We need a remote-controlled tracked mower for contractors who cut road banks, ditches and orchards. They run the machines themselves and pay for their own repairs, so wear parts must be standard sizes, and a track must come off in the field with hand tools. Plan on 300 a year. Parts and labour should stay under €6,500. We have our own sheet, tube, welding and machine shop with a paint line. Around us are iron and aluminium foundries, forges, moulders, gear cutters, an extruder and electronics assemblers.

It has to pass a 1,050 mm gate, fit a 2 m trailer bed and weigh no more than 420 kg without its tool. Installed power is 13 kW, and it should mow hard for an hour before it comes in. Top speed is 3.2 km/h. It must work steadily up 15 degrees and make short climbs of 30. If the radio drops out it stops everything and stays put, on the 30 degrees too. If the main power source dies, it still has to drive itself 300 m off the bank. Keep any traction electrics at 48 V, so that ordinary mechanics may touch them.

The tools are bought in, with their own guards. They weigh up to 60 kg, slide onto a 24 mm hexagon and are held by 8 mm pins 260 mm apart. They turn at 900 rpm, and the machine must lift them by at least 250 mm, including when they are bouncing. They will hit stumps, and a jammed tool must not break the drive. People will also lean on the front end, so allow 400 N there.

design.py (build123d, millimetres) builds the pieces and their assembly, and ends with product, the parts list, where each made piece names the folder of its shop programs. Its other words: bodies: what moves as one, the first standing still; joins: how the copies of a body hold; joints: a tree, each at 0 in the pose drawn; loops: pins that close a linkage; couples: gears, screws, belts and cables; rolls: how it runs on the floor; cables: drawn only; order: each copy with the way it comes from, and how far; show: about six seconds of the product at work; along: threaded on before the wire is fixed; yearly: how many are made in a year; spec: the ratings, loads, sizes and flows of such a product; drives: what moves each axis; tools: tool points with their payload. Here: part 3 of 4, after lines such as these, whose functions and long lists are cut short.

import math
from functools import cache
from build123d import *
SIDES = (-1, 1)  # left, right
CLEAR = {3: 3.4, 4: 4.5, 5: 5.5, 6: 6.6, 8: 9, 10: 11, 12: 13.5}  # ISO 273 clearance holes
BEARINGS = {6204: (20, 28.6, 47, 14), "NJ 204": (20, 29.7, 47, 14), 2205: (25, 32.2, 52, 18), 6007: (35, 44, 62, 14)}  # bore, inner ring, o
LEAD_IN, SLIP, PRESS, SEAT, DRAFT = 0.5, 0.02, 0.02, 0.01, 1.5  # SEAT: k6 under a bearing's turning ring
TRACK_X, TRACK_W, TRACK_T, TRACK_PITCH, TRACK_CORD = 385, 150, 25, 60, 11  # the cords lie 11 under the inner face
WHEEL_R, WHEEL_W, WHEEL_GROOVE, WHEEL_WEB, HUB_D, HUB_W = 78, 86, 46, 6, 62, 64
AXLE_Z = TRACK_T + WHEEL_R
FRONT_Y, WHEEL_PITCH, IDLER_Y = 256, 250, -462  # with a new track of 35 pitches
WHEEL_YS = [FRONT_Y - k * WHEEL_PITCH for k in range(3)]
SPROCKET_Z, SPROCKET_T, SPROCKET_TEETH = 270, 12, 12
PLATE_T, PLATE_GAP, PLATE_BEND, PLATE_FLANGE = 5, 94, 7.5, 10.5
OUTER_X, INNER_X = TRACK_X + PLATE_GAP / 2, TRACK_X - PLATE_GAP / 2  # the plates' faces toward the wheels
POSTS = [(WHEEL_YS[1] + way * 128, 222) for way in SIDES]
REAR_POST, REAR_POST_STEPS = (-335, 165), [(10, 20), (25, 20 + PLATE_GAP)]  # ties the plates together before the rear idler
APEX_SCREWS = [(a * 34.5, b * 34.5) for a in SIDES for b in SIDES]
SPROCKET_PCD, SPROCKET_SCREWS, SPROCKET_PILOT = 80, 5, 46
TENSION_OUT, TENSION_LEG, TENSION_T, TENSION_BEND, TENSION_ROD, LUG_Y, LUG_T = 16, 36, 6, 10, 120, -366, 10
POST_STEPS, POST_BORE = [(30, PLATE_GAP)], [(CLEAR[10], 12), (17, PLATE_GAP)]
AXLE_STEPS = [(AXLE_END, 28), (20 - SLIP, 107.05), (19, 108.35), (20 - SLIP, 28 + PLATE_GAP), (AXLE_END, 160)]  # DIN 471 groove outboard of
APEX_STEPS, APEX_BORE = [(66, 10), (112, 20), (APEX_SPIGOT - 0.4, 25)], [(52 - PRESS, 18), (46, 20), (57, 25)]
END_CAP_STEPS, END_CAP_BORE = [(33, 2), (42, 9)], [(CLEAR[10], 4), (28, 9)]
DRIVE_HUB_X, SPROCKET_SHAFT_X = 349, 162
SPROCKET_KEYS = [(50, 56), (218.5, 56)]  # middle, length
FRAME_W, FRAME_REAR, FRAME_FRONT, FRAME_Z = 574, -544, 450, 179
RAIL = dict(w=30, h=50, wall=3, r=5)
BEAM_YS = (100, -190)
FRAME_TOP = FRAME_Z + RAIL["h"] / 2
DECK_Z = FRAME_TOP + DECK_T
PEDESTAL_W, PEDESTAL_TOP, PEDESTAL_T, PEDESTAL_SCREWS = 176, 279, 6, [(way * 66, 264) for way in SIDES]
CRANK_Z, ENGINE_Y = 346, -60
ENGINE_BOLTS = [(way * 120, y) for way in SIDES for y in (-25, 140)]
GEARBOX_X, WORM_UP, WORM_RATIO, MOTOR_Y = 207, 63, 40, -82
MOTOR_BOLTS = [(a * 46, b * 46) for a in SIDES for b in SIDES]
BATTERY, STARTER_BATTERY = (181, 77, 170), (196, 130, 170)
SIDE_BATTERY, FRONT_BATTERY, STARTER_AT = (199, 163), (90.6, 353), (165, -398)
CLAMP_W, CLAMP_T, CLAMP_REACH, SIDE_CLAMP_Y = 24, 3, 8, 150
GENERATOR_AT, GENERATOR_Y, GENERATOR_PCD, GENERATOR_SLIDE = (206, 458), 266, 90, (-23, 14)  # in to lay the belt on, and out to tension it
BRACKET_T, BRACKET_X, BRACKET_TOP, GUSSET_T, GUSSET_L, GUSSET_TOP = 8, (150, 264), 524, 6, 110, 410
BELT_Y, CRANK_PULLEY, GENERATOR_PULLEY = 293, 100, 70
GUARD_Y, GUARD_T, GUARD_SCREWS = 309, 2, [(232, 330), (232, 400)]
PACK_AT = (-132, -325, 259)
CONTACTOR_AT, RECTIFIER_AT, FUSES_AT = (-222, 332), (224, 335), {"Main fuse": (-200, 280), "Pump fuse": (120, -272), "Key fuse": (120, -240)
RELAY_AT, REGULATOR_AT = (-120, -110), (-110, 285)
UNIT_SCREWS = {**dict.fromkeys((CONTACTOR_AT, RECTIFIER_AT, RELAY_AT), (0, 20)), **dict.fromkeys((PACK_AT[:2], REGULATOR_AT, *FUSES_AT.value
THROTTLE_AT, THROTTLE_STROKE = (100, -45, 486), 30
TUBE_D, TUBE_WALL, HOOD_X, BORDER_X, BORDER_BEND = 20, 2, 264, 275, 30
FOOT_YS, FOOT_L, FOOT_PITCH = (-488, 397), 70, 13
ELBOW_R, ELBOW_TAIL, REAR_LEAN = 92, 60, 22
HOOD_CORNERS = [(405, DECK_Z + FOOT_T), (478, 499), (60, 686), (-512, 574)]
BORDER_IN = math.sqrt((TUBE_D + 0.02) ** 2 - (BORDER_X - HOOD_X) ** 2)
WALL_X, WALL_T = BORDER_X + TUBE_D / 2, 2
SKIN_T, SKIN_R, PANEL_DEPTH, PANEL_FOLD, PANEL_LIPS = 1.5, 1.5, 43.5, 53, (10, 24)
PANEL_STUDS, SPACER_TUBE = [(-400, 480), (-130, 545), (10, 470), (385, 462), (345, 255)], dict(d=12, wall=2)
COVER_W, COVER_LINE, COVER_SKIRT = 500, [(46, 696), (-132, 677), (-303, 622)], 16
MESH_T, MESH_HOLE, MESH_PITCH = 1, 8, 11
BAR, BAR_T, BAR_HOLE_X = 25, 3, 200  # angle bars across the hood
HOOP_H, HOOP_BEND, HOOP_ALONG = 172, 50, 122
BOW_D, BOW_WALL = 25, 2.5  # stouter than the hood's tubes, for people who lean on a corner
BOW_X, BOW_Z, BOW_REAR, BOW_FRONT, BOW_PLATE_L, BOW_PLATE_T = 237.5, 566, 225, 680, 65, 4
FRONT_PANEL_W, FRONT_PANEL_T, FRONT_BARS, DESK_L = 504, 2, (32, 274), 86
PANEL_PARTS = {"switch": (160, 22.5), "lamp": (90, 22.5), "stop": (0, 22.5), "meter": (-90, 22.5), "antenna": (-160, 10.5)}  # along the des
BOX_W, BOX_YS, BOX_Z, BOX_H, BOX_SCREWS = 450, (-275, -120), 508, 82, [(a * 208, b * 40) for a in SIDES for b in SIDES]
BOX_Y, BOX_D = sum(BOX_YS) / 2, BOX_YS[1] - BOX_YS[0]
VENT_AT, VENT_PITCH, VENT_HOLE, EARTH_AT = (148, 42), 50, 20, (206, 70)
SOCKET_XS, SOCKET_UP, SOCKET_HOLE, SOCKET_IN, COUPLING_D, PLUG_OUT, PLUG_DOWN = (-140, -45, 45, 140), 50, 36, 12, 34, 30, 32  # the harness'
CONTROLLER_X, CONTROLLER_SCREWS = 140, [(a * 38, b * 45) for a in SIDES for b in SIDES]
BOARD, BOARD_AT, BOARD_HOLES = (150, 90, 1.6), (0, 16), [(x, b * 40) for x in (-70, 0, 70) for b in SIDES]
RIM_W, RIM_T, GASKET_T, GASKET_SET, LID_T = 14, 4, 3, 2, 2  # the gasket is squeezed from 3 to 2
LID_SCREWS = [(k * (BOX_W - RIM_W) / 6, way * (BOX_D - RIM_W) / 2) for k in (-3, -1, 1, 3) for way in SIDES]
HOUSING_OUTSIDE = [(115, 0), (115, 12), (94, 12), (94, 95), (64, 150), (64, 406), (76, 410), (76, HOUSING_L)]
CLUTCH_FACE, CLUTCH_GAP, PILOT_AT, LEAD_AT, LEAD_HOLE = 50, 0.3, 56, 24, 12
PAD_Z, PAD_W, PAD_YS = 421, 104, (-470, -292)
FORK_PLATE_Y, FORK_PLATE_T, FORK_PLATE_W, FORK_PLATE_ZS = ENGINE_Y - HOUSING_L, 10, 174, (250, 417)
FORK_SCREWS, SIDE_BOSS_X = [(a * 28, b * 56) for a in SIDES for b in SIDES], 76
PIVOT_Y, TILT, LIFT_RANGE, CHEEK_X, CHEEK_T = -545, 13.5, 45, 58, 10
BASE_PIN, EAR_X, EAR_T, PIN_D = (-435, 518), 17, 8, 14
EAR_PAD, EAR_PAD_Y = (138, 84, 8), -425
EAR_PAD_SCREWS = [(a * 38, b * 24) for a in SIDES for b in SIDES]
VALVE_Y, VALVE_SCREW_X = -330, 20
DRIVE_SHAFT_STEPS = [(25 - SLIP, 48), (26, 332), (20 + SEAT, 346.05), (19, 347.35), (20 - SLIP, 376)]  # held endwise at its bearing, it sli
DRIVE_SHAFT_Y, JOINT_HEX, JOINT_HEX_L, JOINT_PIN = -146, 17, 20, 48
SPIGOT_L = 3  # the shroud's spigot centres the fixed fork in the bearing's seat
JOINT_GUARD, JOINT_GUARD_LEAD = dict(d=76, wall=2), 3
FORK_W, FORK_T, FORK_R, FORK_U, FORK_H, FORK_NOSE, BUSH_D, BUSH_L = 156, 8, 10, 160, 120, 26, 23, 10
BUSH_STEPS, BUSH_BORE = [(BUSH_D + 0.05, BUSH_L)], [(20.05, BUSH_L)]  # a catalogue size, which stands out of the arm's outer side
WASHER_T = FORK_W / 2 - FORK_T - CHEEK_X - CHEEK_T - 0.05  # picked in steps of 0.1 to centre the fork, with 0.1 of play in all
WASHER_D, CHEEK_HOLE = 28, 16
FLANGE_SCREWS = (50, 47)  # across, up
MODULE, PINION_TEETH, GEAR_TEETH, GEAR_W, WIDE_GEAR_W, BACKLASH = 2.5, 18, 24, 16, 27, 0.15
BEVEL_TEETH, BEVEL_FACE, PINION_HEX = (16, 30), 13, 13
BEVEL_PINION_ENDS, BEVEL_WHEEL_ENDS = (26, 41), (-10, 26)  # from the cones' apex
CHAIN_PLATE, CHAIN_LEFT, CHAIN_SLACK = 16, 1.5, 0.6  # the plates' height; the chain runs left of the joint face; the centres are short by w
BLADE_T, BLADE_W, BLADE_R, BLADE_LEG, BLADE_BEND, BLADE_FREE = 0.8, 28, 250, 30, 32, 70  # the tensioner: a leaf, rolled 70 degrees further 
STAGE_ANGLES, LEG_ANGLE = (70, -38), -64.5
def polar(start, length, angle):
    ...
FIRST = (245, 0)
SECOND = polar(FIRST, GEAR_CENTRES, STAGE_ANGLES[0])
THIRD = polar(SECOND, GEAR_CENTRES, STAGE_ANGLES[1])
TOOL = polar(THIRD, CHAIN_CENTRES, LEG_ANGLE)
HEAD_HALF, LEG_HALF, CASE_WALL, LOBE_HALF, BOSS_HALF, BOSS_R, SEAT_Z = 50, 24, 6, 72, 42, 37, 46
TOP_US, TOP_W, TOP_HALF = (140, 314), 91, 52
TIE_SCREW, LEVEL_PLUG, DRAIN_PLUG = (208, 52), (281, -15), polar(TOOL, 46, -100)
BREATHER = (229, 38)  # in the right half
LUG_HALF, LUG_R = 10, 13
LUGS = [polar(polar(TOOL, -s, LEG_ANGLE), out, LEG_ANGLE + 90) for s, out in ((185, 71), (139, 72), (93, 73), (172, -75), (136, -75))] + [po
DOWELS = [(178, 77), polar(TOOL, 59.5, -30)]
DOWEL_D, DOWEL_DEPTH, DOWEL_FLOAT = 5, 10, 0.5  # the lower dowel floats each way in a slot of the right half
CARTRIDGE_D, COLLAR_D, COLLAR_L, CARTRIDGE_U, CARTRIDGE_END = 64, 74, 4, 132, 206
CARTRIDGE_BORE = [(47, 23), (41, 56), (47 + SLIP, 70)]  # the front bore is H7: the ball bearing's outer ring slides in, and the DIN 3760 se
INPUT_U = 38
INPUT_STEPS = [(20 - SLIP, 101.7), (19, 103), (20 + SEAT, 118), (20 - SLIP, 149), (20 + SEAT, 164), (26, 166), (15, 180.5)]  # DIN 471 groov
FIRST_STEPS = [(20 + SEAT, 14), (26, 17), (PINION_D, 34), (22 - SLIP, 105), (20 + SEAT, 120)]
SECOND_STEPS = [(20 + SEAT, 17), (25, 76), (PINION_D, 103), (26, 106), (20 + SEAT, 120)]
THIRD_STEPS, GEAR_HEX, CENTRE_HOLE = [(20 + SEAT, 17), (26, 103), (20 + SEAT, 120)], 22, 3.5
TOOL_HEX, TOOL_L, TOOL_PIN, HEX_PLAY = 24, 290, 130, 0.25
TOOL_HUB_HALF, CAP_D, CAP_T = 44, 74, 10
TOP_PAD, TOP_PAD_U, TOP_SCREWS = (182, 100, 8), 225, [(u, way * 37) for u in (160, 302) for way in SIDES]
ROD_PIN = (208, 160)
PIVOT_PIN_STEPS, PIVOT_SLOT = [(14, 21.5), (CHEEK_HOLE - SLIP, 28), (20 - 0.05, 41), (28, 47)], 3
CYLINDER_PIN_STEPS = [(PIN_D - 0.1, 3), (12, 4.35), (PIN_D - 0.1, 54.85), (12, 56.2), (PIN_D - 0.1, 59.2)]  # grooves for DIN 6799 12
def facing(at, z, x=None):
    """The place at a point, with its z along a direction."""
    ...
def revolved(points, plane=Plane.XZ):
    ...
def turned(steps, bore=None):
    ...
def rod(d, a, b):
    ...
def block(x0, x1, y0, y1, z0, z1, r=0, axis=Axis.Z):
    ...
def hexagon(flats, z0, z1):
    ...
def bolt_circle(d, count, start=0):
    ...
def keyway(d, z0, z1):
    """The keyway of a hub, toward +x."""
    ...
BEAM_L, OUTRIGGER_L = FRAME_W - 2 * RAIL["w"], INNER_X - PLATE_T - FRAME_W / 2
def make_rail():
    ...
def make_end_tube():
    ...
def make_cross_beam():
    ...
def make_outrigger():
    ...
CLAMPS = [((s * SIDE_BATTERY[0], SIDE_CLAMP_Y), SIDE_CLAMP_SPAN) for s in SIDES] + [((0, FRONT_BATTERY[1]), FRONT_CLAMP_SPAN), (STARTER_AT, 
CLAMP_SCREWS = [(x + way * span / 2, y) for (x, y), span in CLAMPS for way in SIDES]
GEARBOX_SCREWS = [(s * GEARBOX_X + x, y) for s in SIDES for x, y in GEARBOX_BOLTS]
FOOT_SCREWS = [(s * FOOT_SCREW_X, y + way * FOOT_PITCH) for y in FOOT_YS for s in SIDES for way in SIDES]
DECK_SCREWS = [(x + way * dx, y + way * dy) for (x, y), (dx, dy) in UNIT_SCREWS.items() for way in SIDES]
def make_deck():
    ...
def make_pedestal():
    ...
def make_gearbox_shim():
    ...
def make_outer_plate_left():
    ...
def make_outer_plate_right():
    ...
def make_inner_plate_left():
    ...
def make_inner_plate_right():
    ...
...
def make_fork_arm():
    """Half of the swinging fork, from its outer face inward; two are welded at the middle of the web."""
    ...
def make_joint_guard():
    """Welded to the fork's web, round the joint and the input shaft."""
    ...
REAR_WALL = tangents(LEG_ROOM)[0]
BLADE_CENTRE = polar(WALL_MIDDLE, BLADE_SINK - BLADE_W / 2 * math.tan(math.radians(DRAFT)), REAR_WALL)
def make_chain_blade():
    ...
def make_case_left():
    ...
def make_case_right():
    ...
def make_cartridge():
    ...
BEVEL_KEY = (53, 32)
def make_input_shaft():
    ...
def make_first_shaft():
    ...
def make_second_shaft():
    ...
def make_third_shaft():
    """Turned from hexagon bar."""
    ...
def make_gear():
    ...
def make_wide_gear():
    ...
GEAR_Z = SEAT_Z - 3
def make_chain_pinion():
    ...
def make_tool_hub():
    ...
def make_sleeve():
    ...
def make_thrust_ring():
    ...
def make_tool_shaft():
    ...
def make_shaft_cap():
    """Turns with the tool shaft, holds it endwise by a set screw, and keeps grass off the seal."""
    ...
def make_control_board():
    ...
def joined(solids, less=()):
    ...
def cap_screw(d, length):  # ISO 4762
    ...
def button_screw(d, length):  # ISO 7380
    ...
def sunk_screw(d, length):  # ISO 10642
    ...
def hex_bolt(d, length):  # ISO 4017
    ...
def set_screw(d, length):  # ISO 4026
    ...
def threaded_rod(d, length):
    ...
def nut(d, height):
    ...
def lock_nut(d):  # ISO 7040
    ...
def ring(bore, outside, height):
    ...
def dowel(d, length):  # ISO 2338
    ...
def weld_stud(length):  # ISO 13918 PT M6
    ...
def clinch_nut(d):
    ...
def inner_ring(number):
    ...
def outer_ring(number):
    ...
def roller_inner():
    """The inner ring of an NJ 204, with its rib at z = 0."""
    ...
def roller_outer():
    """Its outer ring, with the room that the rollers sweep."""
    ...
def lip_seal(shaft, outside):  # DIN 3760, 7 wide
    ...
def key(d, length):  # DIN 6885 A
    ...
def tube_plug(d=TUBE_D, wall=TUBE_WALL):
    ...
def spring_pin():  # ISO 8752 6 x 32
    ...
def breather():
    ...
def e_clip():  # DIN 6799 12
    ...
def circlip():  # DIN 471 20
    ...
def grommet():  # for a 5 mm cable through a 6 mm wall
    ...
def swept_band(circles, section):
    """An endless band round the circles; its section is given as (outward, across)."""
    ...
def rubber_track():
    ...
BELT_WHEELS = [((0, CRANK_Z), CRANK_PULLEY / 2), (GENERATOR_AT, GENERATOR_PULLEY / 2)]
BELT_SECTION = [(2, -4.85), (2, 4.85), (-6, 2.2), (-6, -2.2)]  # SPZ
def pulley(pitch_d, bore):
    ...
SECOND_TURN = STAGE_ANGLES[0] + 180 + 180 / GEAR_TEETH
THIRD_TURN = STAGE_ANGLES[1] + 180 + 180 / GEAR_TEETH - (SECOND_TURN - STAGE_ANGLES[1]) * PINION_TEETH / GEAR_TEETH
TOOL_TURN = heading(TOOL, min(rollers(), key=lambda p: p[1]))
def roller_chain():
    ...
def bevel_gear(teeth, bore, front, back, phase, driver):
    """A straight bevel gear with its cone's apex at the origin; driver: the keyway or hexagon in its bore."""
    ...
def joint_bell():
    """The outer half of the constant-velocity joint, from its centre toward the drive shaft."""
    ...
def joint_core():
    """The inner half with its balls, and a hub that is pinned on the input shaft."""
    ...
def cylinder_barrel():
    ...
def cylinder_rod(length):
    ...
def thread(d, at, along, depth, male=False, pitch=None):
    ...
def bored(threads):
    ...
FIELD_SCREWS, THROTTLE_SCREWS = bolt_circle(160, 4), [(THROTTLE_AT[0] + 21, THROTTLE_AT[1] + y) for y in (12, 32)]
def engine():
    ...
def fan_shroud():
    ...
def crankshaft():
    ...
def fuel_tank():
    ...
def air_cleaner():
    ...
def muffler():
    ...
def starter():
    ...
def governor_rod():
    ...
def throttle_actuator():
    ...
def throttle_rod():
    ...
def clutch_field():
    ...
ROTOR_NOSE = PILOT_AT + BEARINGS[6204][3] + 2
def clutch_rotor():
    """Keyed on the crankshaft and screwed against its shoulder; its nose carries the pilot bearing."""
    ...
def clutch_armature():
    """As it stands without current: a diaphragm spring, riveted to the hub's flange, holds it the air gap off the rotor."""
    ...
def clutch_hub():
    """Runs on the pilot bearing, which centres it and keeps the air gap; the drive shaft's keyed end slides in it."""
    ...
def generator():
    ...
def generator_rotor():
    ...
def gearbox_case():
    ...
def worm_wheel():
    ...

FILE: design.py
def worm():
    return joined([rod(28, (0, MOTOR_Y + 4, 0), (0, 57.8, 0))], [rod(19, (0, MOTOR_Y, 0), (0, MOTOR_Y + 42, 0)), block(-3, 3, MOTOR_Y, MOTOR_Y + 42, 0, 12.3)])


def motor_stator():
    return joined([block(-55, 55, -10, 0, -55, 55, 6, Axis.Y), rod(108, (0, -10, 0), (0, -165, 0)), *(rod(110, (0, -y, 0), (0, -y - 5, 0)) for y in range(30, 160, 20)), block(-18, 18, -150, -110, 50, 66, 4)],
                  [rod(19.1, (0, 0, 0), (0, -165, 0)), rod(61, (0, -25, 0), (0, -140, 0)), *(rod(CLEAR[8], (x, 0, z), (x, -10, z)) for x, z in MOTOR_BOLTS)])


def motor_rotor():
    return joined([rod(19 - SLIP, (0, 40, 0), (0, -195, 0)), rod(60, (0, -25.2, 0), (0, -139.8, 0)), block(-3, 3, 6, 38, 0, 12), rod(70, (0, -175, 0), (0, -181, 0))])


def motor_brake():
    return joined([revolved([(0, 165), (50, 165), (50, 202), (44, 208), (0, 208)], BACK)], [rod(19.1, (0, -165, 0), (0, -196, 0)), rod(71, (0, -174.8, 0), (0, -181.2, 0))])


def terminals(size):
    return [(way * (size[0] / 2 - 14), size[1] / 2 - 13) for way in SIDES]


def battery(size):
    length, width, height = size
    return joined([block(-length / 2, length / 2, -width / 2, width / 2, 0, height, 4), *(rod(12, (x, y, height), (x, y, height + 8)) for x, y in terminals(size))])


def deck_threads(at, z=0):
    return [thread(6, (way * UNIT_SCREWS[at][0], way * UNIT_SCREWS[at][1], z), (0, 0, 1), 9) for way in SIDES]


PACK_THREADS = deck_threads(PACK_AT[:2], DECK_Z - PACK_AT[2])


def power_pack():
    """Motor at the rear, pump block with its solenoid valve, tank ahead."""
    return joined([revolved([(0, 20), (40, 20), (40, 112), (37, 115), (0, 115)], BACK), block(-42, 42, -25, 25, DECK_Z - PACK_AT[2], 42), revolved([(0, 20), (44, 20), (44, 155), (36, 163), (0, 163)], Plane.XY),
                   block(-20, 26, -22, 22, 42, 80, 3), rod(34, (3, -70, 62), (3, -20, 62))], bored(PACK_THREADS))


def lock_valve():
    return joined([block(-28, 28, -22, 22, 0, 72, 2), *(hexagon(19, 0, 14).moved(facing((-28, y, 57), (-1, 0, 0))) for y in (-11, 11)), *(rod(10, (-40, y, 57), (-56, y, 57)) for y in (-11, 11))],
                  [rod(CLEAR[6], (way * VALVE_SCREW_X, 0, 0), (way * VALVE_SCREW_X, 0, 72)) for way in SIDES])


def contactor():
    return joined([block(-22, 22, -26, 26, 0, 12, 4), rod(42, (0, 0, 12), (0, 0, 66)), *(rod(8, (0, y, 66), (0, y, 80)) for y in (-12, 12))], bored(deck_threads(CONTACTOR_AT)))


def fuse_holder():
    return joined([block(-32, 32, -12, 12, 0, 26, 4), *(rod(8, (x, 0, 26), (x, 0, 38)) for x in (-20, 20))], bored(deck_threads(FUSES_AT["Main fuse"])))


def rectifier():
    return joined([block(-24, 24, -26, 26, 0, 30, 3), *(block(x, x + 2, -22, 22, 30, 50) for x in (-23, -17, 15, 21))], bored(deck_threads(RECTIFIER_AT)))


def starter_relay():
    return joined([block(-18, 18, -26, 26, 0, 12, 4), block(-16, 16, -18, 18, 12, 48, 3), *(rod(6, (0, y, 48), (0, y, 60)) for y in (-10, 10))], bored(deck_threads(RELAY_AT)))


def charge_regulator():
    return joined([block(-32, 32, -11, 11, 0, 40, 3), *(block(x, x + 2, -11, 11, 40, 52) for x in (-28, -23, 21, 26))], bored(deck_threads(REGULATOR_AT)))


CONTROLLER_THREADS = [thread(4, (x, y, 0), (0, 0, 1), 8) for x, y in CONTROLLER_SCREWS]


def motor_controller():
    return joined([block(-48, 48, -55, 55, 0, 64, 4, Axis.Y), *(block(x, x + 2, -55, 55, 64, 74) for x in range(-41, 41, 10))], bored(CONTROLLER_THREADS))


def vent():
    """A hood over a membrane, on a square flange with its own seal: air passes, water and dust don't."""
    spots = [(a * VENT_PITCH / 2, b * VENT_PITCH / 2) for a in SIDES for b in SIDES]
    return joined([block(-30, 30, -30, 30, 0, 4, 4), revolved([(0, 4), (27, 4), (27, 7), (24, 7), (23, 17), (20, 20), (0, 20)])],
                  [rod(VENT_HOLE, (0, 0, 0), (0, 0, 3)), *(rod(CLEAR[4], (*p, 0), (*p, 4)) for p in spots)])


def box_socket():
    """From the wall's outer face outward; its flange has an O-ring, and a key stands in its mouth."""
    body = revolved([(0, -SOCKET_IN), (SOCKET_HOLE / 2, -SOCKET_IN), (SOCKET_HOLE / 2, 0), (23, 0), (23, 3), (COUPLING_D / 2, 3), (COUPLING_D / 2, 15), (14, 15), (14, 5), (0, 5)])
    return joined([body, block(-1.5, 1.5, 12.5, 14.5, 5, 15)])


def harness_plug():
    """A right-angle plug, keyed to its socket; its cables leave downward."""
    nose = revolved([(0, 5), (13.9, 5), (13.9, 15), (COUPLING_D / 2, 15), (COUPLING_D / 2, 4), (22, 4), (22, 17), (0, 17)])
    return joined([nose, block(-15, 15, -PLUG_DOWN, 15, 17, PLUG_OUT + 14, 3)], [block(-1.6, 1.6, 12.4, 14, 5, 15)])


def panel_device(*head):  # for a 22 mm panel hole
    return revolved([(0, -40), (9.5, -40), (9.5, -14), (11, -14), (11, 0), (14.5, 0), (14.5, 3), *head])


def antenna():
    return revolved([(0, -12), (5, -12), (5, 0), (8, 0), (8, 10), (5, 14), (4, 75), (0, 77)])


# ---------------------------------------------------------------- where things stand

X, Y, Z = Vector(1, 0, 0), Vector(0, 1, 0), Vector(0, 0, 1)


def upright(x):
    return Plane.YZ.offset(x).location


def across(side, x, y, z, way=1):
    """On one side, with z pointing outward (way 1) or inward (-1)."""
    return facing((side * x, y, z), X * side * way, Y)


def laid(point, angle, z=0):
    return Pos(*point, z) * Rot(0, 0, angle)


def under_deck(spots):
    return [facing((x, y, FRAME_TOP), -Z) for x, y in spots]


def spot(place, x=0, y=0, z=0):
    return list((place * Pos(x, y, z)).position)


def axis_of(place):
    return Plane(place).z_dir


FLIP = Rot(180, 0, 0)

AXLES = [(s, y) for s in SIDES for y in (*WHEEL_YS, IDLER_Y)]
WHEEL_SEATS = [across(s, TRACK_X + way * HUB_W / 2, y, AXLE_Z, -way) for s, y in AXLES for way in SIDES]
TENSIONERS = [(s, x, way) for s in SIDES for x, way in ((INNER_X - PLATE_T, -1), (OUTER_X + PLATE_T, 1))]
TENSION_AXES = [(s * (x + way * TENSION_OUT), s * way) for s, x, way in TENSIONERS]
GEARBOXES = [Pos(s * GEARBOX_X, 0, SPROCKET_Z) for s in SIDES]
MOTORS = [place * Pos(0, MOTOR_Y, WORM_UP) for place in GEARBOXES]
APEX_X = OUTER_X - APEX_STEPS[1][1]
AXLE_X = INNER_X - AXLE_STEPS[0][1]
ENGINE = Pos(0, ENGINE_Y, CRANK_Z)
GENERATOR = Pos(GENERATOR_AT[0], GENERATOR_Y, GENERATOR_AT[1])
PULLEYS = [facing((x, BELT_Y, z), Y, key_side) for ((x, z), _), key_side in zip(BELT_WHEELS, (Z, X))]
BATTERIES = [Pos(-SIDE_BATTERY[0], SIDE_BATTERY[1], DECK_Z) * Rot(0, 0, 90), *(Pos(s * FRONT_BATTERY[0], FRONT_BATTERY[1], DECK_Z) for s in SIDES), Pos(*SIDE_BATTERY, DECK_Z) * Rot(0, 0, -90)]
STARTER_PLACE = Pos(*STARTER_AT, DECK_Z) * Rot(0, 0, -90)
BATTERY_CORNERS = [place * laid((a * size[0] / 2, b * size[1] / 2), {(-1, -1): 0, (1, -1): 90, (1, 1): 180, (-1, 1): 270}[a, b])
                   for place, size, corners in zip(BATTERIES + [STARTER_PLACE], [BATTERY] * 4 + [STARTER_BATTERY], ([(-1, -1), (1, 1)], [(-1, -1), (-1, 1)], [(1, -1), (1, 1)], [(1, -1), (-1, 1)], [(1, -1), (-1, 1)]))
                   for a, b in corners]
CLAMP_Z = DECK_Z + BATTERY[2]
PIVOT = Vector(0, PIVOT_Y, CRANK_Z)
HEAD = Pos(PIVOT) * Rot(-TILT, 0, 0)
CASE = HEAD * Plane((0, 0, 0), x_dir=-Y, z_dir=-X).location  # x is u, y is w, z points left
U, W = Plane(CASE).x_dir, Plane(CASE).y_dir
FORK_FACE = FORK_PLATE_Y - FORK_PLATE_T
DRIVE_SHAFT = facing((0, DRIVE_SHAFT_Y, CRANK_Z), -Y, Z)
DRIVE_BEARING, PILOT_BEARING = DRIVE_SHAFT * Pos(0, 0, DRIVE_SHAFT_STEPS[1][1]), ENGINE * facing((0, -PILOT_AT, 0), -Y)
FIRST_SHAFT = CASE * laid(FIRST, STAGE_ANGLES[0], -FIRST_STEPS[-1][1] / 2)
BLADE = CASE * laid(BLADE_CENTRE, REAR_WALL + BLADE_BEND / 2) * facing((-BLADE_R, 0, 0), -X, Y)
BASE_EYE, ROD_EYE = Vector(0, *BASE_PIN), Vector(spot(CASE, *ROD_PIN))
CYLINDER = facing(BASE_EYE, ROD_EYE - BASE_EYE, X)
PIN_PLACES = [facing(eye - X * CYLINDER_PIN_STEPS[-1][1] / 2, X) for eye in (BASE_EYE, ROD_EYE)]
HOOP_FOOT = polar(polar(HOOD_CORNERS[2], -HOOP_ALONG, HOOD_WAYS[1]), -HOOP_COPES[0][0], HOOD_WAYS[1] - 90)
HOOP_UP = Vector(0, *polar((0, 0), 1, HOOD_WAYS[1] - 90))
COVER = facing((0, *COVER_LINE[1]), (0, *polar((0, 0), 1, COVER_WAYS[1] - 90)), -X)
FRONT = facing((0, *polar(HOOD_LINE[0], TUBE_D / 2, HOOD_WAYS[0] - 90)), (0, *polar((0, 0), 1, HOOD_WAYS[0] - 90)), -X)
HOOD_BARS = [COVER * Pos(0, COVER_NOSE, -SKIN_T) * FLIP, COVER * upper_facet()[1].location * Pos(COVER_RIDGE - 2, COVER_W / 2, 0) * Rot(0, 0, -90) * FLIP,
             FRONT * Pos(0, FRONT_BARS[0], 0) * Rot(0, 180, 0), FRONT * Pos(0, FRONT_BARS[1], 0) * FLIP]
BAR_SPOTS = [bar * Pos(*h["at"]) for bar in HOOD_BARS for h in BAR_HOLES]
PANEL_X = WALL_X + WALL_T + PANEL_DEPTH
TUBE_ENDS = [(HOOD_X, (ELBOW_CENTRE[0] + ELBOW_TAIL, ELBOW_Z), Y), (BORDER_X, (ELBOW_CENTRE[0] + border_moves()[-1], ELBOW_Z + BORDER_IN), Y),
             (BORDER_X, BORDER_LINE[0], Vector(0, *polar((0, 0), -1, HOOD_WAYS[0])))]
BOX = Pos(0, BOX_Y, BOX_Z)
BOX_FLOOR = BOX * Pos(0, 0, SKIN_T)
BOARD_PLACE = BOX * Pos(*BOARD_AT, 10)
RECEIVER_AT = (0, -56)
LID = BOX * Pos(0, 0, BOX_H + RIM_T + GASKET_SET)
SOCKETS = [BOX * facing((x, BOX_D / 2, SOCKET_UP), Y, -X) for x in SOCKET_XS]
DESK = FRONT * desk()[1].location
DEVICES = {name: DESK * Pos(DESK_L / 2, FRONT_PANEL_W / 2 - x, FRONT_PANEL_T) for name, (x, _) in PANEL_PARTS.items()}


def in_case(u, w, left=0, turn=0):
    return CASE * laid((u, w), turn, left)


def on_input(u):
    return facing(PIVOT + U * u, U, X)


def seats(centre, start):
    """In the left half, then in the right, with z outward."""
    return [in_case(*centre, start), in_case(*centre, -start) * FLIP]


if __name__ == "__main__":
    rail, end_tube, beam, outrigger, foot, bar = make_rail(), make_end_tube(), make_cross_beam(), make_outrigger(), make_hood_foot(), make_hood_bar()
    wheel, axle, spacer, post, lug, bracket = make_wheel(), make_axle(), make_axle_spacer(), make_post(), make_tension_lug(), make_tension_bracket()
    track, thrust_ring, side_mesh, wall, block_battery = rubber_track(), make_thrust_ring(), make_side_mesh(), make_side_wall(), battery(BATTERY)
    corner, panel_spacer = make_battery_corner(), make_panel_spacer()
    rail_x, ends = FRAME_W / 2 - RAIL["w"] / 2, (FRAME_REAR + RAIL["w"] / 2, FRAME_FRONT - RAIL["w"] / 2)
    assembly = Compound(children=[
        *[laid((s * rail_x, ends[s < 0]), 90 * s, FRAME_Z) * rail for s in SIDES],  # Rail
        *[laid((s * rail_x, ends[s > 0]), 90 + 90 * s, FRAME_Z) * end_tube for s in SIDES],  # End tube
        *[Pos(-BEAM_L / 2, y, FRAME_Z) * beam for y in BEAM_YS],  # Cross beam
        *[laid((s * FRAME_W / 2, y), 90 - 90 * s, FRAME_Z) * outrigger for s in SIDES for y in BEAM_YS],  # Outrigger
        Pos(0, 0, FRAME_TOP) * make_deck(),  # Deck
        facing((0, FORK_FACE, DECK_Z), -Y) * make_pedestal(),  # Pedestal
        upright(-INNER_X) * make_inner_plate_left(),  # Inner plate left
        upright(INNER_X) * make_inner_plate_right(),  # Inner plate right
        upright(-OUTER_X) * make_outer_plate_left(),  # Outer plate left
        upright(OUTER_X) * make_outer_plate_right(),  # Outer plate right
        *[across(s, INNER_X, *p) * post for s in SIDES for p in POSTS],  # Post
        *[across(s, INNER_X + POST_BORE[0][1], *p) * cap_screw(10, 30) for s in SIDES for p in POSTS],  # Post screw
        *[across(s, INNER_X - REAR_POST_STEPS[0][1], *REAR_POST) * make_rear_post() for s in SIDES],  # Rear post
        *[across(s, INNER_X - PLATE_T, *p, -1) * lock_nut(10) for s in SIDES for p in (*POSTS, REAR_POST)],  # Post nut
        *[facing((x, LUG_Y, AXLE_Z), Y, X * out) * lug for x, out in TENSION_AXES],  # Tension lug
        *[across(s, x, IDLER_Y, AXLE_Z, way) * bracket for s, x, way in TENSIONERS],  # Tension bracket
        *[facing((x, IDLER_Y + TENSION_LEG, AXLE_Z), -Y) * threaded_rod(12, TENSION_ROD) for x, _ in TENSION_AXES],  # Tension rod
        *[facing((x, LUG_Y, AXLE_Z), -Y, Z) * nut(12, 10.8) for x, _ in TENSION_AXES],  # Tension nut
        *[facing((x, LUG_Y + LUG_T, AXLE_Z), Y, Z) * nut(12, 6) for x, _ in TENSION_AXES],  # Tension lock nut
        *[across(s, TRACK_X, y, AXLE_Z) * wheel for s, y in AXLES],  # Wheel
        *[place * outer_ring(6204) for place in WHEEL_SEATS],  # Wheel bearing outer
        *[place * inner_ring(6204) for place in WHEEL_SEATS],  # Wheel bearing inner
        *[place * FLIP * spacer for place in WHEEL_SEATS[::2]],  # Axle spacer
        *[across(s, AXLE_X, y, AXLE_Z) * axle for s, y in AXLES],  # Axle
        *[across(s, AXLE_X + AXLE_STEPS[1][1] + 0.05, y, AXLE_Z) * circlip() for s, y in AXLES],  # Axle circlip
        *[across(s, INNER_X - PLATE_T - TENSION_T * (y == IDLER_Y), y, AXLE_Z, -1) * lock_nut(14) for s, y in AXLES],  # Axle nut
        *[upright(s * TRACK_X) * track for s in SIDES],  # Track
        *[across(s, TRACK_X - SPROCKET_T / 2, 0, SPROCKET_Z) * make_sprocket() for s in SIDES],  # Sprocket
        *[across(s, DRIVE_HUB_X, 0, SPROCKET_Z) * make_drive_hub() for s in SIDES],  # Drive hub
        *[across(s, TRACK_X + SPROCKET_T / 2, y, SPROCKET_Z + z) * cap_screw(8, 20) for s in SIDES for y, z in bolt_circle(SPROCKET_PCD, SPROCKET_SCREWS)],  # Sprocket screw
        *[across(s, SPROCKET_SHAFT_X, 0, SPROCKET_Z) * make_sprocket_shaft() for s in SIDES],  # Sprocket shaft
        *[across(s, SPROCKET_SHAFT_X + SPROCKET_KEYS[0][0], 0, SPROCKET_Z) * key(25, SPROCKET_KEYS[0][1]) for s in SIDES],  # Gearbox key
        *[across(s, SPROCKET_SHAFT_X + SPROCKET_KEYS[1][0], 0, SPROCKET_Z) * key(25, SPROCKET_KEYS[1][1]) for s in SIDES],  # Hub key
        *[across(s, APEX_X, 0, SPROCKET_Z) * make_apex_housing() for s in SIDES],  # Apex housing
        *[across(s, OUTER_X + PLATE_T, y, SPROCKET_Z + z) * sunk_screw(5, 12) for s in SIDES for y, z in APEX_SCREWS],  # Apex screw
        *[across(s, APEX_X, 0, SPROCKET_Z) * outer_ring(2205) for s in SIDES],  # Apex bearing outer
        *[across(s, APEX_X, 0, SPROCKET_Z) * inner_ring(2205) for s in SIDES],  # Apex bearing inner
        *[across(s, APEX_X + BEARINGS[2205][3], 0, SPROCKET_Z) * make_end_cap() for s in SIDES],  # End cap
        *[across(s, APEX_X + BEARINGS[2205][3] + END_CAP_BORE[0][1], 0, SPROCKET_Z) * button_screw(10, 20) for s in SIDES],  # End screw
        *[place * gearbox_case() for place in GEARBOXES],  # Gearbox case
        *[place * worm_wheel() for place in GEARBOXES],  # Worm wheel
        *[place * Pos(0, 0, WORM_UP) * worm() for place in GEARBOXES],  # Worm
        *[Pos(s * GEARBOX_X, 0, DECK_Z) * make_gearbox_shim() for s in SIDES],  # Gearbox shim
        *[place * ring(8.4, 24, 2) for place in under_deck(GEARBOX_SCREWS)],  # Gearbox washer
        *[place * Pos(0, 0, 2) * hex_bolt(8, 25) for place in under_deck(GEARBOX_SCREWS)],  # Gearbox bolt
        *[place * motor_stator() for place in MOTORS],  # Motor stator
        *[place * motor_rotor() for place in MOTORS],  # Motor rotor
        *[place * motor_brake() for place in MOTORS],  # Motor brake
        *[place * facing((x, -10, z), -Y) * cap_screw(8, 20) for place in MOTORS for x, z in MOTOR_BOLTS],  # Motor screw
        *[place * corner for place in BATTERY_CORNERS],  # Battery corner
        *[place * block_battery for place in BATTERIES],  # Traction battery
        STARTER_PLACE * battery(STARTER_BATTERY),  # Starter battery
        *[Pos(*at, CLAMP_Z) * make_side_clamp() for at, _ in CLAMPS[:2]],  # Side clamp
        Pos(*CLAMPS[2][0], CLAMP_Z) * make_front_clamp(),  # Front clamp
        Pos(*CLAMPS[3][0], CLAMP_Z) * make_starter_clamp(),  # Starter clamp
        *[Pos(x, y, FRAME_TOP + 191) * threaded_rod(6, 200) for x, y in CLAMP_SCREWS],  # Clamp rod
        *[Pos(x, y, CLAMP_Z + CLAMP_T) * lock_nut(6) for x, y in CLAMP_SCREWS],  # Clamp nut
        *[place * lock_nut(6) for place in under_deck(CLAMP_SCREWS)],  # Deck nut
        Pos(PACK_AT) * power_pack(),  # Power pack
        Pos(*CONTACTOR_AT, DECK_Z) * contactor(),  # Contactor
        Pos(*FUSES_AT["Main fuse"], DECK_Z) * fuse_holder(),  # Main fuse
        Pos(*FUSES_AT["Pump fuse"], DECK_Z) * fuse_holder(),  # Pump fuse
        Pos(*FUSES_AT["Key fuse"], DECK_Z) * fuse_holder(),  # Key fuse
        Pos(*RECTIFIER_AT, DECK_Z) * rectifier(),  # Rectifier
        Pos(*RELAY_AT, DECK_Z) * starter_relay(),  # Starter relay
        Pos(*REGULATOR_AT, DECK_Z) * charge_regulator(),  # Charge regulator
        *[place * cap_screw(6, 12) for place in under_deck(DECK_SCREWS)],  # Deck screw
        ENGINE * engine(),  # Engine
        ENGINE * crankshaft(),  # Crankshaft
        ENGINE * fan_shroud(),  # Fan shroud
        ENGINE * fuel_tank(),  # Fuel tank
        ENGINE * air_cleaner(),  # Air cleaner
        ENGINE * muffler(),  # Muffler
        ENGINE * starter(),  # Starter motor
        Pos(THROTTLE_AT) * governor_rod(),  # Governor rod
        Pos(THROTTLE_AT) * throttle_actuator(),  # Throttle actuator
        Pos(THROTTLE_AT) * throttle_rod(),  # Throttle rod
        *[Pos(x, y, THROTTLE_AT[2] - 16) * cap_screw(4, 12) for x, y in THROTTLE_SCREWS],  # Throttle screw
        *[place * hex_bolt(10, 25) for place in under_deck(ENGINE_BOLTS)],  # Engine bolt
        facing((0, GENERATOR_Y + BRACKET_T, 0), -Y) * make_generator_bracket(),  # Generator bracket
        upright(BRACKET_X[1] - GUSSET_T) * Pos(GENERATOR_Y, DECK_Z) * make_generator_gusset(),  # Generator gusset
        GENERATOR * generator(),  # Generator
        GENERATOR * generator_rotor(),  # Generator rotor
        *[GENERATOR * facing((0, BRACKET_T, way * GENERATOR_PCD / 2), Y) * cap_screw(8, 20) for way in SIDES],  # Generator screw
        PULLEYS[0] * pulley(CRANK_PULLEY, 25),  # Crank pulley
        PULLEYS[1] * pulley(GENERATOR_PULLEY, 19),  # Generator pulley
        *[place * facing((r + 8, 0, -13.5), X) * set_screw(6, 8) for place, r in zip(PULLEYS, (15.5, 12))],  # Pulley screw
        facing((0, BELT_Y, 0), -Y) * swept_band(BELT_WHEELS, BELT_SECTION),  # Belt
        facing((0, GUARD_Y, 0), -Y) * make_belt_guard(),  # Belt guard
        *[laid((x, GUARD_Y - GUARD_T), -90, z) * make_guard_spacer() for x, z in GUARD_SCREWS],  # Guard spacer
        *[facing((x, GUARD_Y, z), Y) * cap_screw(6, 45) for x, z in GUARD_SCREWS],  # Guard screw
        ENGINE * clutch_field(),  # Clutch field
        ENGINE * clutch_rotor(),  # Clutch rotor
        ENGINE * clutch_armature(),  # Clutch armature
        ENGINE * clutch_hub(),  # Clutch hub
        PILOT_BEARING * outer_ring(6204),  # Pilot bearing outer
        PILOT_BEARING * inner_ring(6204),  # Pilot bearing inner
        ENGINE * facing((0, -ROTOR_NOSE, 0), -Y) * cap_screw(8, 40),  # Clutch screw
        *[ENGINE * facing((x, -8, z), -Y) * cap_screw(6, 16) for x, z in FIELD_SCREWS],  # Field screw
        ENGINE * make_clutch_housing(),  # Clutch housing
        *[ENGINE * facing((x, -HOUSING_OUTSIDE[1][1], z), -Y) * cap_screw(10, 30) for x, z in BELL_SCREWS],  # Bell screw
        ENGINE * Pos(0, -LEAD_AT, HOUSING_OUTSIDE[2][0]) * grommet(),  # Grommet
        DRIVE_SHAFT * make_drive_shaft(),  # Drive shaft
        DRIVE_SHAFT * Pos(0, 0, DRIVE_KEY[0]) * key(25, DRIVE_KEY[1]),  # Clutch key
        DRIVE_BEARING * outer_ring(6204),  # Drive bearing outer
        DRIVE_BEARING * inner_ring(6204),  # Drive bearing inner
        DRIVE_SHAFT * Pos(0, 0, DRIVE_SHAFT_STEPS[2][1] + 0.05) * circlip(),  # Drive circlip
        facing((0, FORK_PLATE_Y, CRANK_Z), -Y) * make_fork_plate(),  # Fork plate
        facing((0, FORK_PLATE_Y + SPIGOT_L, CRANK_Z), -Y) * make_joint_shroud(),  # Joint shroud
        *[upright(s * (CHEEK_X + CHEEK_T / 2) - CHEEK_T / 2) * Pos(PIVOT_Y, CRANK_Z) * make_cheek() for s in SIDES],  # Cheek
        *[facing((x, FORK_FACE, CRANK_Z + z), -Y) * cap_screw(10, 22) for x, z in FORK_SCREWS],  # Fork plate screw
        *[facing((s * SIDE_BOSS_X, FORK_PLATE_Y + SIDE_BOSS_L, CRANK_Z), Y) * cap_screw(8, 60) for s in SIDES],  # Side boss screw
        *[facing((x, FORK_FACE - PEDESTAL_T, z), -Y) * cap_screw(10, 16) for x, z in PEDESTAL_SCREWS],  # Pedestal screw
        Pos(0, EAR_PAD_Y, PAD_Z) * make_ear_pad(),  # Ear pad
        *[upright(s * (EAR_X + EAR_T / 2) - EAR_T / 2) * Pos(*BASE_PIN) * make_fixed_ear() for s in SIDES],  # Fixed ear
        *[Pos(x, EAR_PAD_Y + y, PAD_Z + EAR_PAD[2]) * sunk_screw(10, 20) for x, y in EAR_PAD_SCREWS],  # Ear pad screw
        Pos(0, VALVE_Y, PAD_Z) * lock_valve(),  # Lock valve
        *[Pos(s * VALVE_SCREW_X, VALVE_Y, PAD_Z + 72) * cap_screw(6, 80) for s in SIDES],  # Valve screw
        CYLINDER * cylinder_barrel(),  # Cylinder barrel
        CYLINDER * cylinder_rod((ROD_EYE - BASE_EYE).length),  # Cylinder rod
        *[place * make_cylinder_pin() for place in PIN_PLACES],  # Cylinder pin
        *[place * Pos(0, 0, CYLINDER_PIN_STEPS[k][1] + 0.025) * e_clip() for place in PIN_PLACES for k in (0, 2)],  # Pin clip
        facing(PIVOT, Y, Z) * joint_bell(),  # Joint bell
        on_input(0) * joint_core(),  # Joint core
        on_input(0) * facing((-16, 0, JOINT_PIN), X) * spring_pin(),  # Joint pin
        *[facing(PIVOT + X * s * FORK_W / 2, X * -s, U) * make_fork_arm() for s in SIDES],  # Fork arm
        in_case(-JOINT_GUARD_LEAD, 0) * make_joint_guard(),  # Joint guard
        *[facing(PIVOT + X * s * (FORK_W / 2 - FORK_T + BUSH_L), X * -s) * turned(BUSH_STEPS, BUSH_BORE) for s in SIDES],  # Pivot bush
        *[across(s, CHEEK_X + CHEEK_T + 0.025, PIVOT_Y, CRANK_Z) * ring(20.2, WASHER_D, WASHER_T) for s in SIDES],  # Thrust washer
        *[across(s, CHEEK_X + CHEEK_T - PIVOT_PIN_STEPS[1][1], PIVOT_Y, CRANK_Z) * make_pivot_pin() for s in SIDES],  # Pivot pin
        *[across(s, CHEEK_X, PIVOT_Y, CRANK_Z, -1) * lock_nut(14) for s in SIDES],  # Pivot nut
        *[CASE * facing((FORK_U - FORK_T, a * FLANGE_SCREWS[1], b * FLANGE_SCREWS[0]), -X) * cap_screw(10, 20) for a in SIDES for b in SIDES],  # Flange screw
        CASE * make_case_left(),  # Case left
        CASE * make_case_right(),  # Case right
        *[in_case(*p, -8) * dowel(DOWEL_D, 16) for p in DOWELS],  # Case dowel
        *[in_case(*p, -LUG_HALF) * FLIP * cap_screw(8, 20) for p in LUGS],  # Seam screw
        in_case(*TIE_SCREW, -LOBE_HALF) * FLIP * cap_screw(8, 90),  # Tie screw
        *[place * hex_bolt(12, 16) for place in seats(LEVEL_PLUG, LOBE_HALF + 1.5)],  # Level plug
        *[place * hex_bolt(8, 8) for place in seats(DRAIN_PLUG, LEG_HALF)],  # Drain plug
        seats(BREATHER, HEAD_HALF)[1] * breather(),  # Breather
        on_input(CARTRIDGE_U) * make_cartridge(),  # Cartridge
        on_input(CARTRIDGE_U + CARTRIDGE_BORE[0][1]) * FLIP * outer_ring(6204),  # Input bearing outer
        on_input(CARTRIDGE_U + CARTRIDGE_BORE[0][1]) * FLIP * inner_ring(6204),  # Input bearing inner
        on_input(CARTRIDGE_U + CARTRIDGE_BORE[-1][1]) * FLIP * roller_outer(),  # Pinion bearing outer
        on_input(CARTRIDGE_U + CARTRIDGE_BORE[-1][1]) * FLIP * roller_inner(),  # Pinion bearing inner
        on_input(CARTRIDGE_U) * lip_seal(20, 47),  # Input seal
        on_input(INPUT_U) * make_input_shaft(),  # Input shaft
        on_input(INPUT_U + INPUT_STEPS[1][1] - 1.25) * circlip(),  # Input circlip
        facing(PIVOT + U * FIRST[0], -U, X) * bevel_gear(BEVEL_TEETH[0], PINION_HEX, *BEVEL_PINION_ENDS, 0, hexagon(PINION_HEX + 0.1, *BEVEL_PINION_ENDS)),  # Bevel pinion
        on_input(FIRST[0] - BEVEL_PINION_ENDS[0]) * ring(6.4, 18, 1.6),  # Pinion washer
        on_input(FIRST[0] - BEVEL_PINION_ENDS[0] + 1.6) * button_screw(6, 12),  # Pinion screw
        FIRST_SHAFT * make_first_shaft(),  # First shaft
        FIRST_SHAFT * Pos(0, 0, BEVEL_KEY[0]) * key(22, BEVEL_KEY[1]),  # Bevel key
        in_case(*FIRST, 0, STAGE_ANGLES[0]) * FLIP * bevel_gear(BEVEL_TEETH[1], 22, *BEVEL_WHEEL_ENDS, STAGE_ANGLES[0] + 180 / BEVEL_TEETH[1], keyway(22, *BEVEL_WHEEL_ENDS)),  # Bevel wheel
        in_case(*FIRST, 0.05 - BEVEL_WHEEL_ENDS[0]) * make_sleeve(),  # Sleeve
        in_case(*SECOND, -SECOND_STEPS[-1][1] / 2, SECOND_TURN) * make_second_shaft(),  # Second shaft
        in_case(*THIRD, -THIRD_STEPS[-1][1] / 2, THIRD_TURN) * make_third_shaft(),  # Third shaft
        in_case(*SECOND, -GEAR_Z, SECOND_TURN) * make_gear(),  # Gear
        in_case(*THIRD, GEAR_Z - WIDE_GEAR_W, THIRD_TURN) * make_wide_gear(),  # Wide gear
        *[in_case(*p, z) * thrust_ring for p, z in ((SECOND, 0.05 - SEAT_Z), (THIRD, 0.05 - SEAT_Z), (THIRD, GEAR_Z + 0.05))],  # Thrust ring
        in_case(*THIRD, -GEAR_Z, THIRD_TURN) * make_chain_pinion(),  # Chain pinion
        *[place * roller_outer() for place in seats(FIRST, SEAT_Z)],  # First bearing outer
        *[place * roller_inner() for place in seats(FIRST, SEAT_Z)],  # First bearing inner
        *[place * roller_outer() for p in (SECOND, THIRD) for place in seats(p, SEAT_Z)],  # Gear bearing outer
        *[place * roller_inner() for p in (SECOND, THIRD) for place in seats(p, SEAT_Z)],  # Gear bearing inner
        in_case(0, 0, CHAIN_LEFT) * roller_chain(),  # Chain
        BLADE * make_chain_blade(),  # Chain blade

        in_case(*TOOL, -TOOL_HUB_HALF, TOOL_TURN) * make_tool_hub(),  # Tool hub
        *[place * outer_ring(6007) for place in seats(TOOL, 19)],  # Tool bearing outer
        *[place * inner_ring(6007) for place in seats(TOOL, 19)],  # Tool bearing inner
        *[place * FLIP * lip_seal(35, 52) for place in seats(TOOL, BOSS_HALF - 1)],  # Tool seal
        in_case(*TOOL, 0, TOOL_TURN) * make_tool_shaft(),  # Tool shaft
        *[in_case(*TOOL, z, TOOL_TURN) * make_shaft_cap() for z in (TOOL_HUB_HALF, -TOOL_HUB_HALF - CAP_T)],  # Shaft cap
        *[in_case(*TOOL, s * (TOOL_HUB_HALF + CAP_T / 2), TOOL_TURN) * facing((0, -TOOL_HEX / 2 - 20, 0), -Y) * set_screw(6, 20) for s in SIDES[::-1]],  # Cap screw
        CASE * facing((TOP_PAD_U, TOP_W, 0), Y) * make_top_pad(),  # Top pad
        *[in_case(*ROD_PIN, s * (EAR_X + EAR_T / 2) - EAR_T / 2) * make_lift_ear() for s in SIDES],  # Lift ear
        *[CASE * facing((u, TOP_W + TOP_PAD[2], x), Y) * sunk_screw(8, 18) for u, x in TOP_SCREWS],  # Top pad screw
        *[Pos(0, y, DECK_Z) * Rot(0, 0, 90 - 90 * s) * foot for s in SIDES for y in FOOT_YS],  # Hood foot
        *[place * cap_screw(8, 14) for place in under_deck(FOOT_SCREWS)],  # Foot bolt
        *[upright(s * HOOD_X) * laid(HOOD_LINE[0], HOOD_WAYS[0]) * make_front_post() for s in SIDES],  # Front post
        *[upright(s * HOOD_X) * laid(HOOD_LINE[1], HOOD_WAYS[1]) * make_slope_tube() for s in SIDES],  # Slope tube
        *[upright(s * HOOD_X) * laid(HOOD_LINE[2], HOOD_WAYS[2]) * make_top_tube() for s in SIDES],  # Top tube
        *[upright(s * HOOD_X) * laid(HOOD_LINE[3], HOOD_WAYS[3]) * make_rear_leg() for s in SIDES],  # Rear leg
        *[upright(s * HOOD_X) * laid(HOOD_LINE[4], REAR_WAY) * make_elbow() for s in SIDES],  # Elbow
        *[upright(s * BORDER_X) * laid(BORDER_LINE[0], HOOD_WAYS[0]) * make_border_tube() for s in SIDES],  # Border tube
        *[upright(s * (WALL_X + WALL_T / 2) - WALL_T / 2) * wall for s in SIDES],  # Side wall
        *[place * bar for place in HOOD_BARS],  # Hood bar
        facing((-HOOD_X, *HOOP_FOOT), HOOP_UP.cross(X), HOOP_UP) * make_hoop(),  # Hoop
        *[upright(s * (HOOD_X - TUBE_D / 2 - BOW_PLATE_T / 2) - BOW_PLATE_T / 2) * make_hoop_plate() for s in SIDES],  # Hoop plate
        laid((BOW_X, BOW_REAR), 90, BOW_Z) * make_front_hoop(),  # Front hoop
        *[facing((s * x, *at), out) * tube_plug() for x, at, out in TUBE_ENDS for s in SIDES],  # Tube plug
        *[facing((s * BOW_X, BOW_REAR, BOW_Z), -Y) * tube_plug(BOW_D, BOW_WALL) for s in SIDES],  # Hoop plug
        upright(-PANEL_X) * make_side_panel_left(),  # Side panel left
        upright(PANEL_X) * make_side_panel_right(),  # Side panel right
        *[upright(s * (PANEL_X - MESH_T / 2) - MESH_T / 2) * side_mesh for s in SIDES],  # Side mesh
        *[across(s, PANEL_X, *p) * weld_stud(55) for s in SIDES for p in PANEL_STUDS],  # Panel stud
        *[Pos(s * PANEL_X, *p) * Rot(0, 0, 90 + 90 * s) * panel_spacer for s in SIDES for p in PANEL_STUDS],  # Panel spacer
        *[across(s, WALL_X, *p, -1) * lock_nut(6) for s in SIDES for p in PANEL_STUDS],  # Panel nut
        COVER * make_top_cover(),  # Top cover
        COVER * Pos(0, 0, -SKIN_T - MESH_T) * make_top_mesh(),  # Top mesh
        *[place * FLIP * weld_stud(12) for place in BAR_SPOTS[:4]],  # Cover stud
        *[place * Pos(0, 0, BAR_T) * ring(6.4, 12, 1.6) for place in BAR_SPOTS],  # Bar washer
        *[place * Pos(0, 0, BAR_T + 1.6) * lock_nut(6) for place in BAR_SPOTS],  # Bar nut
        FRONT * make_front_panel(),  # Front panel
        *[place * FLIP * Pos(0, 0, FRONT_PANEL_T) * button_screw(6, 16) for place in BAR_SPOTS[4:]],  # Front panel screw
        DEVICES["switch"] * panel_device((12, 10), (3, 10), (3, 26), (0, 26)),  # Key switch
        DEVICES["stop"] * panel_device((10, 8), (10, 16), (20, 16), (20, 24), (14, 29), (0, 31)),  # Stop button
        DEVICES["meter"] * panel_device((14.5, 10), (0, 10)),  # Voltmeter
        DEVICES["lamp"] * panel_device((12, 10), (7, 13), (0, 14)),  # Charge lamp
        *[DEVICES[name] * Pos(0, 0, -FRONT_PANEL_T) * FLIP * ring(22, 29, 7) for name in ("switch", "stop", "meter", "lamp")],  # Device nut
        DEVICES["antenna"] * antenna(),  # Antenna
        DEVICES["antenna"] * Pos(0, 0, -FRONT_PANEL_T) * FLIP * nut(10, 5),  # Antenna nut
        *[Pos(0, BOX_Y, BOX_Z - WALL_T) * Rot(0, 0, 90 - 90 * s) * make_box_bracket() for s in SIDES],  # Box bracket
        BOX * make_control_box(),  # Control box
        *[BOX * across(s, BOX_W / 2, 0, 0, -1) * Rot(0, 0, 90 + 90 * s) * make_box_end() for s in SIDES],  # Box end
        BOX * Pos(0, 0, BOX_H) * make_box_rim(),  # Box rim
        LID * FLIP * box_frame(GASKET_T, CLEAR[5]),  # Lid gasket
        LID * make_box_lid(),  # Box lid
        *[LID * Pos(*p, LID_T) * ring(5.3, 10, 1) for p in LID_SCREWS],  # Lid washer
        *[LID * Pos(*p, LID_T + 1) * button_screw(5, 10) for p in LID_SCREWS],  # Lid screw
        *[BOX_FLOOR * Pos(*p) * clinch_nut(6) for p in BOX_SCREWS],  # Box nut
        *[BOX * Pos(*p, -WALL_T) * FLIP * cap_screw(6, 10) for p in BOX_SCREWS],  # Box screw
        *[BOX_FLOOR * Pos(s * CONTROLLER_X, 0) * motor_controller() for s in SIDES],  # Motor controller
        *[BOX * Pos(*p) * FLIP * cap_screw(4, 8) for p in CONTROLLER_SPOTS],  # Controller screw
        *[BOX * Pos(*p) * ring(3, CLINCH_HOLE[3], 10) for p in STANDOFFS],  # Standoff
        BOARD_PLACE * make_control_board(),  # Control board
        *[BOARD_PLACE * Pos(*p, BOARD[2]) * cap_screw(3, 6) for p in BOARD_HOLES],  # Board screw
        BOX_FLOOR * Pos(*RECEIVER_AT) * block(-24, 24, -13, 13, 0, 15, 3),  # Receiver
        BOX * facing((VENT_AT[0], -BOX_D / 2, VENT_AT[1]), -Y) * vent(),  # Vent
        *[BOX * facing((x, SKIN_T - BOX_D / 2, z), Y) * clinch_nut(4) for x, z in VENT_SCREWS],  # Vent nut
        *[BOX * facing((x, -BOX_D / 2 - 4, z), -Y) * cap_screw(4, 8) for x, z in VENT_SCREWS],  # Vent screw
        BOX * facing((EARTH_AT[0], SKIN_T - BOX_D / 2, EARTH_AT[1]), Y) * clinch_nut(4),  # Earth nut
        BOX * facing((EARTH_AT[0], -BOX_D / 2, EARTH_AT[1]), -Y) * cap_screw(4, 6),  # Earth screw
        *[place * box_socket() for place in SOCKETS],  # Box socket
        *[place * Pos(0, 0, -SKIN_T) * FLIP * ring(SOCKET_HOLE, 45, 6) for place in SOCKETS],  # Socket nut
        *[place * harness_plug() for place in SOCKETS],  # Harness plug
    ])


# ---------------------------------------------------------------- the product

BLACK, GREY, SILVER, ZINC, STEEL = "#2c2e30 paint", "#4a4c4f paint", "#c6c9d4 paint", "zinc steel", "steel"
S235, S355, DC01, C45, GEAR_STEEL = "mild steel S235", "structural steel S355", "steel DC01", "steel C45", "case-hardening steel 16MnCr5"


def made(material, finish, *names):
    return {name: {"folder": name.lower().replace(" ", "_"), "material": material, "finish": finish} for name in names}


def standard(finish, **sizes):
    return {name.replace("_", " "): {"bought": size, "finish": finish} for name, size in sizes.items()}


def unit(bought, material, finish, **grams):
    return {name.replace("_", " "): {"bought": bought, "material": material, "finish": finish, "grams": g} for name, g in grams.items()}


PIECES = {
    **made(S235, BLACK, "Rail", "End tube", "Cross beam", "Outrigger", "Deck", "Pedestal", "Hood foot", "Front post", "Slope tube", "Top tube", "Rear leg", "Elbow", "Border tube",
           "Hood bar", "Hoop", "Hoop plate", "Side clamp", "Front clamp", "Starter clamp", "Battery corner", "Generator bracket", "Generator gusset", "Box rim"),
    **made(S355, GREY, "Inner plate left", "Inner plate right", "Outer plate left", "Outer plate right", "Tension bracket"),
    **made(S235, GREY, "Post", "Rear post", "Tension lug", "Apex housing", "Fork plate", "Joint shroud", "Joint guard", "Cheek", "Ear pad", "Fixed ear", "Fork arm", "Top pad", "Lift ear", "Shaft cap"),
    **made(S235, ZINC, "Axle spacer", "End cap", "Panel spacer", "Guard spacer", "Gearbox shim"),
    **made(S235, STEEL, "Sleeve", "Thrust ring"),
    **made(S355, BLACK, "Sprocket", "Front hoop"),
    **unit("wrapped dry-running bush 20 x 23 x 10, steel-backed", S235, "bronze", Pivot_bush=8), **unit("shim ring DIN 988 20 x 28 x 2", S235, STEEL, Thrust_washer=5),
    **made("spring steel", "blackened steel", "Chain blade"),
    **made(C45, "blackened steel", "Axle", "Drive hub", "Sprocket shaft", "Drive shaft", "Cartridge", "Pivot pin"),
    **made("alloy steel 42CrMo4", "blackened steel", "Input shaft", "Third shaft", "Tool shaft", "Cylinder pin"),
    **made(GEAR_STEEL, STEEL, "First shaft", "Second shaft", "Gear", "Wide gear", "Chain pinion", "Tool hub"),
    **made("cast iron", GREY, "Wheel", "Clutch housing", "Case left", "Case right"),
    **made(DC01, SILVER, "Side panel left", "Side panel right", "Top cover"),
    **made(DC01, BLACK, "Side wall", "Side mesh", "Top mesh", "Front panel", "Box bracket", "Control box", "Box end", "Box lid", "Belt guard"),
    **made("FR4", "green plastic", "Control board"),
    # Screws in tapped holes are set with thread-locker; plugs, the case's joint face, the cartridge and the screws in the control box's floor and wall with sealant
    **standard("blackened steel", Post_screw="ISO4762 M10x30", Sprocket_screw="ISO4762 M8x20", Apex_screw="ISO10642 M5x12", End_screw="ISO7380 M10x20", Motor_screw="ISO4762 M8x20",
               Deck_screw="ISO4762 M6x12", Throttle_screw="ISO4762 M4x12", Generator_screw="ISO4762 M8x20", Guard_screw="ISO4762 M6x45", Pulley_screw="ISO4026 M6x8",
               Field_screw="ISO4762 M6x16", Bell_screw="ISO4762 M10x30", Fork_plate_screw="ISO4762 M10x22", Side_boss_screw="ISO4762 M8x60", Pedestal_screw="ISO4762 M10x16",
               Ear_pad_screw="ISO10642 M10x20", Valve_screw="ISO4762 M6x80", Pin_clip="DIN6799 12", Pinion_screw="ISO7380 M6x12", Flange_screw="ISO4762 M10x20", Case_dowel="ISO2338 5x16",
               Seam_screw="ISO4762 M8x20", Tie_screw="ISO4762 M8x90", Level_plug="ISO4017 M12x16", Drain_plug="ISO4017 M8x8", Cap_screw="ISO4026 M6x20", Top_pad_screw="ISO10642 M8x18",
               Front_panel_screw="ISO7380 M6x16", Box_screw="ISO4762 M6x10", Controller_screw="ISO4762 M4x8", Board_screw="ISO4762 M3x6",
               Vent_screw="ISO4762 M4x8", Earth_screw="ISO4762 M4x6", Lid_screw="ISO7380 M5x10", Clutch_screw="ISO4762 M8x40", Tension_rod="ROD M12x120", Tension_nut="ISO4032 M12", Tension_lock_nut="ISO4035 M12"),
    **standard(ZINC, Clamp_rod="ROD M6x200", Clamp_nut="ISO7040 M6", Deck_nut="ISO7040 M6", Post_nut="ISO7040 M10", Axle_nut="ISO7040 M14", Pivot_nut="ISO7040 M14", Gearbox_bolt="ISO4017 M8x25", Engine_bolt="ISO4017 M10x25",
               Foot_bolt="ISO4762 M8x14", Panel_nut="ISO7040 M6", Bar_washer="ISO7089 M6", Bar_nut="ISO7040 M6", Antenna_nut="ISO4035 M10", Box_nut="CLINCH M6", Vent_nut="CLINCH M4",
               Earth_nut="CLINCH M4", Standoff="STANDOFF M3x10"),
    **standard("white plastic", Lid_washer="NYLON M5"),
    **unit("cylindrical roller bearing NJ 204, 20 x 47 x 14", "bearing steel 100Cr6", STEEL,  # open, in the case's oil
           Pinion_bearing_outer=85, Pinion_bearing_inner=28, First_bearing_outer=85, First_bearing_inner=28, Gear_bearing_outer=85, Gear_bearing_inner=28),
    **unit("sealed ball bearing 6204-2RS, 20 x 47 x 14", "bearing steel 100Cr6", STEEL, Wheel_bearing_outer=74, Wheel_bearing_inner=34, Drive_bearing_outer=74, Drive_bearing_inner=34,
           Input_bearing_outer=74, Input_bearing_inner=34),
    **unit("sealed self-aligning ball bearing 2205-2RS, 25 x 52 x 18", "bearing steel 100Cr6", STEEL, Apex_bearing_outer=120, Apex_bearing_inner=40),
    **unit("ball bearing 6007, 35 x 62 x 14", "bearing steel 100Cr6", STEEL, Tool_bearing_outer=105, Tool_bearing_inner=45),
    **unit("rubber track 150 x 60 x 35 with steel cords and steel-cored drive lugs", "rubber NR", "#2b2c2e rubber", Track=13500),
    **unit("worm gearbox, centres 63, 40:1, hollow shaft 25", "aluminium A380", BLACK, Gearbox_case=3300, Worm_wheel=2100, Worm=800),
    **unit("brushless motor 48 V 1000 W 3000 rpm with Hall sensors and spring-applied brake 12 V 4 N m", "aluminium A380", BLACK, Motor_stator=4700, Motor_rotor=2100, Motor_brake=1200),
    **unit("sealed lead-acid battery 12 V 20 Ah", "ABS", "black plastic", Traction_battery=6400),
    **unit("sealed lead-acid starter battery 12 V 36 Ah", "ABS", "black plastic", Starter_battery=10500),
    **unit("hydraulic power pack 12 V 500 W, 2.5 l/min, with motor relay, relief valve set to 80 bar and 4/3 solenoid valve", "aluminium 6061-T6", BLACK, Power_pack=7500),
    **unit("double pilot-operated check valve G1/4", S235, BLACK, Lock_valve=1200),
    **unit("double-acting hydraulic cylinder 50 x 25 x 125, 160 bar", S235, GREY, Cylinder_barrel=2500),
    **unit("double-acting hydraulic cylinder 50 x 25 x 125, 160 bar", C45, "chrome", Cylinder_rod=1000),
    **unit("DC contactor 100 A, coil 12 V", "PA6-GF30", "black plastic", Contactor=400),
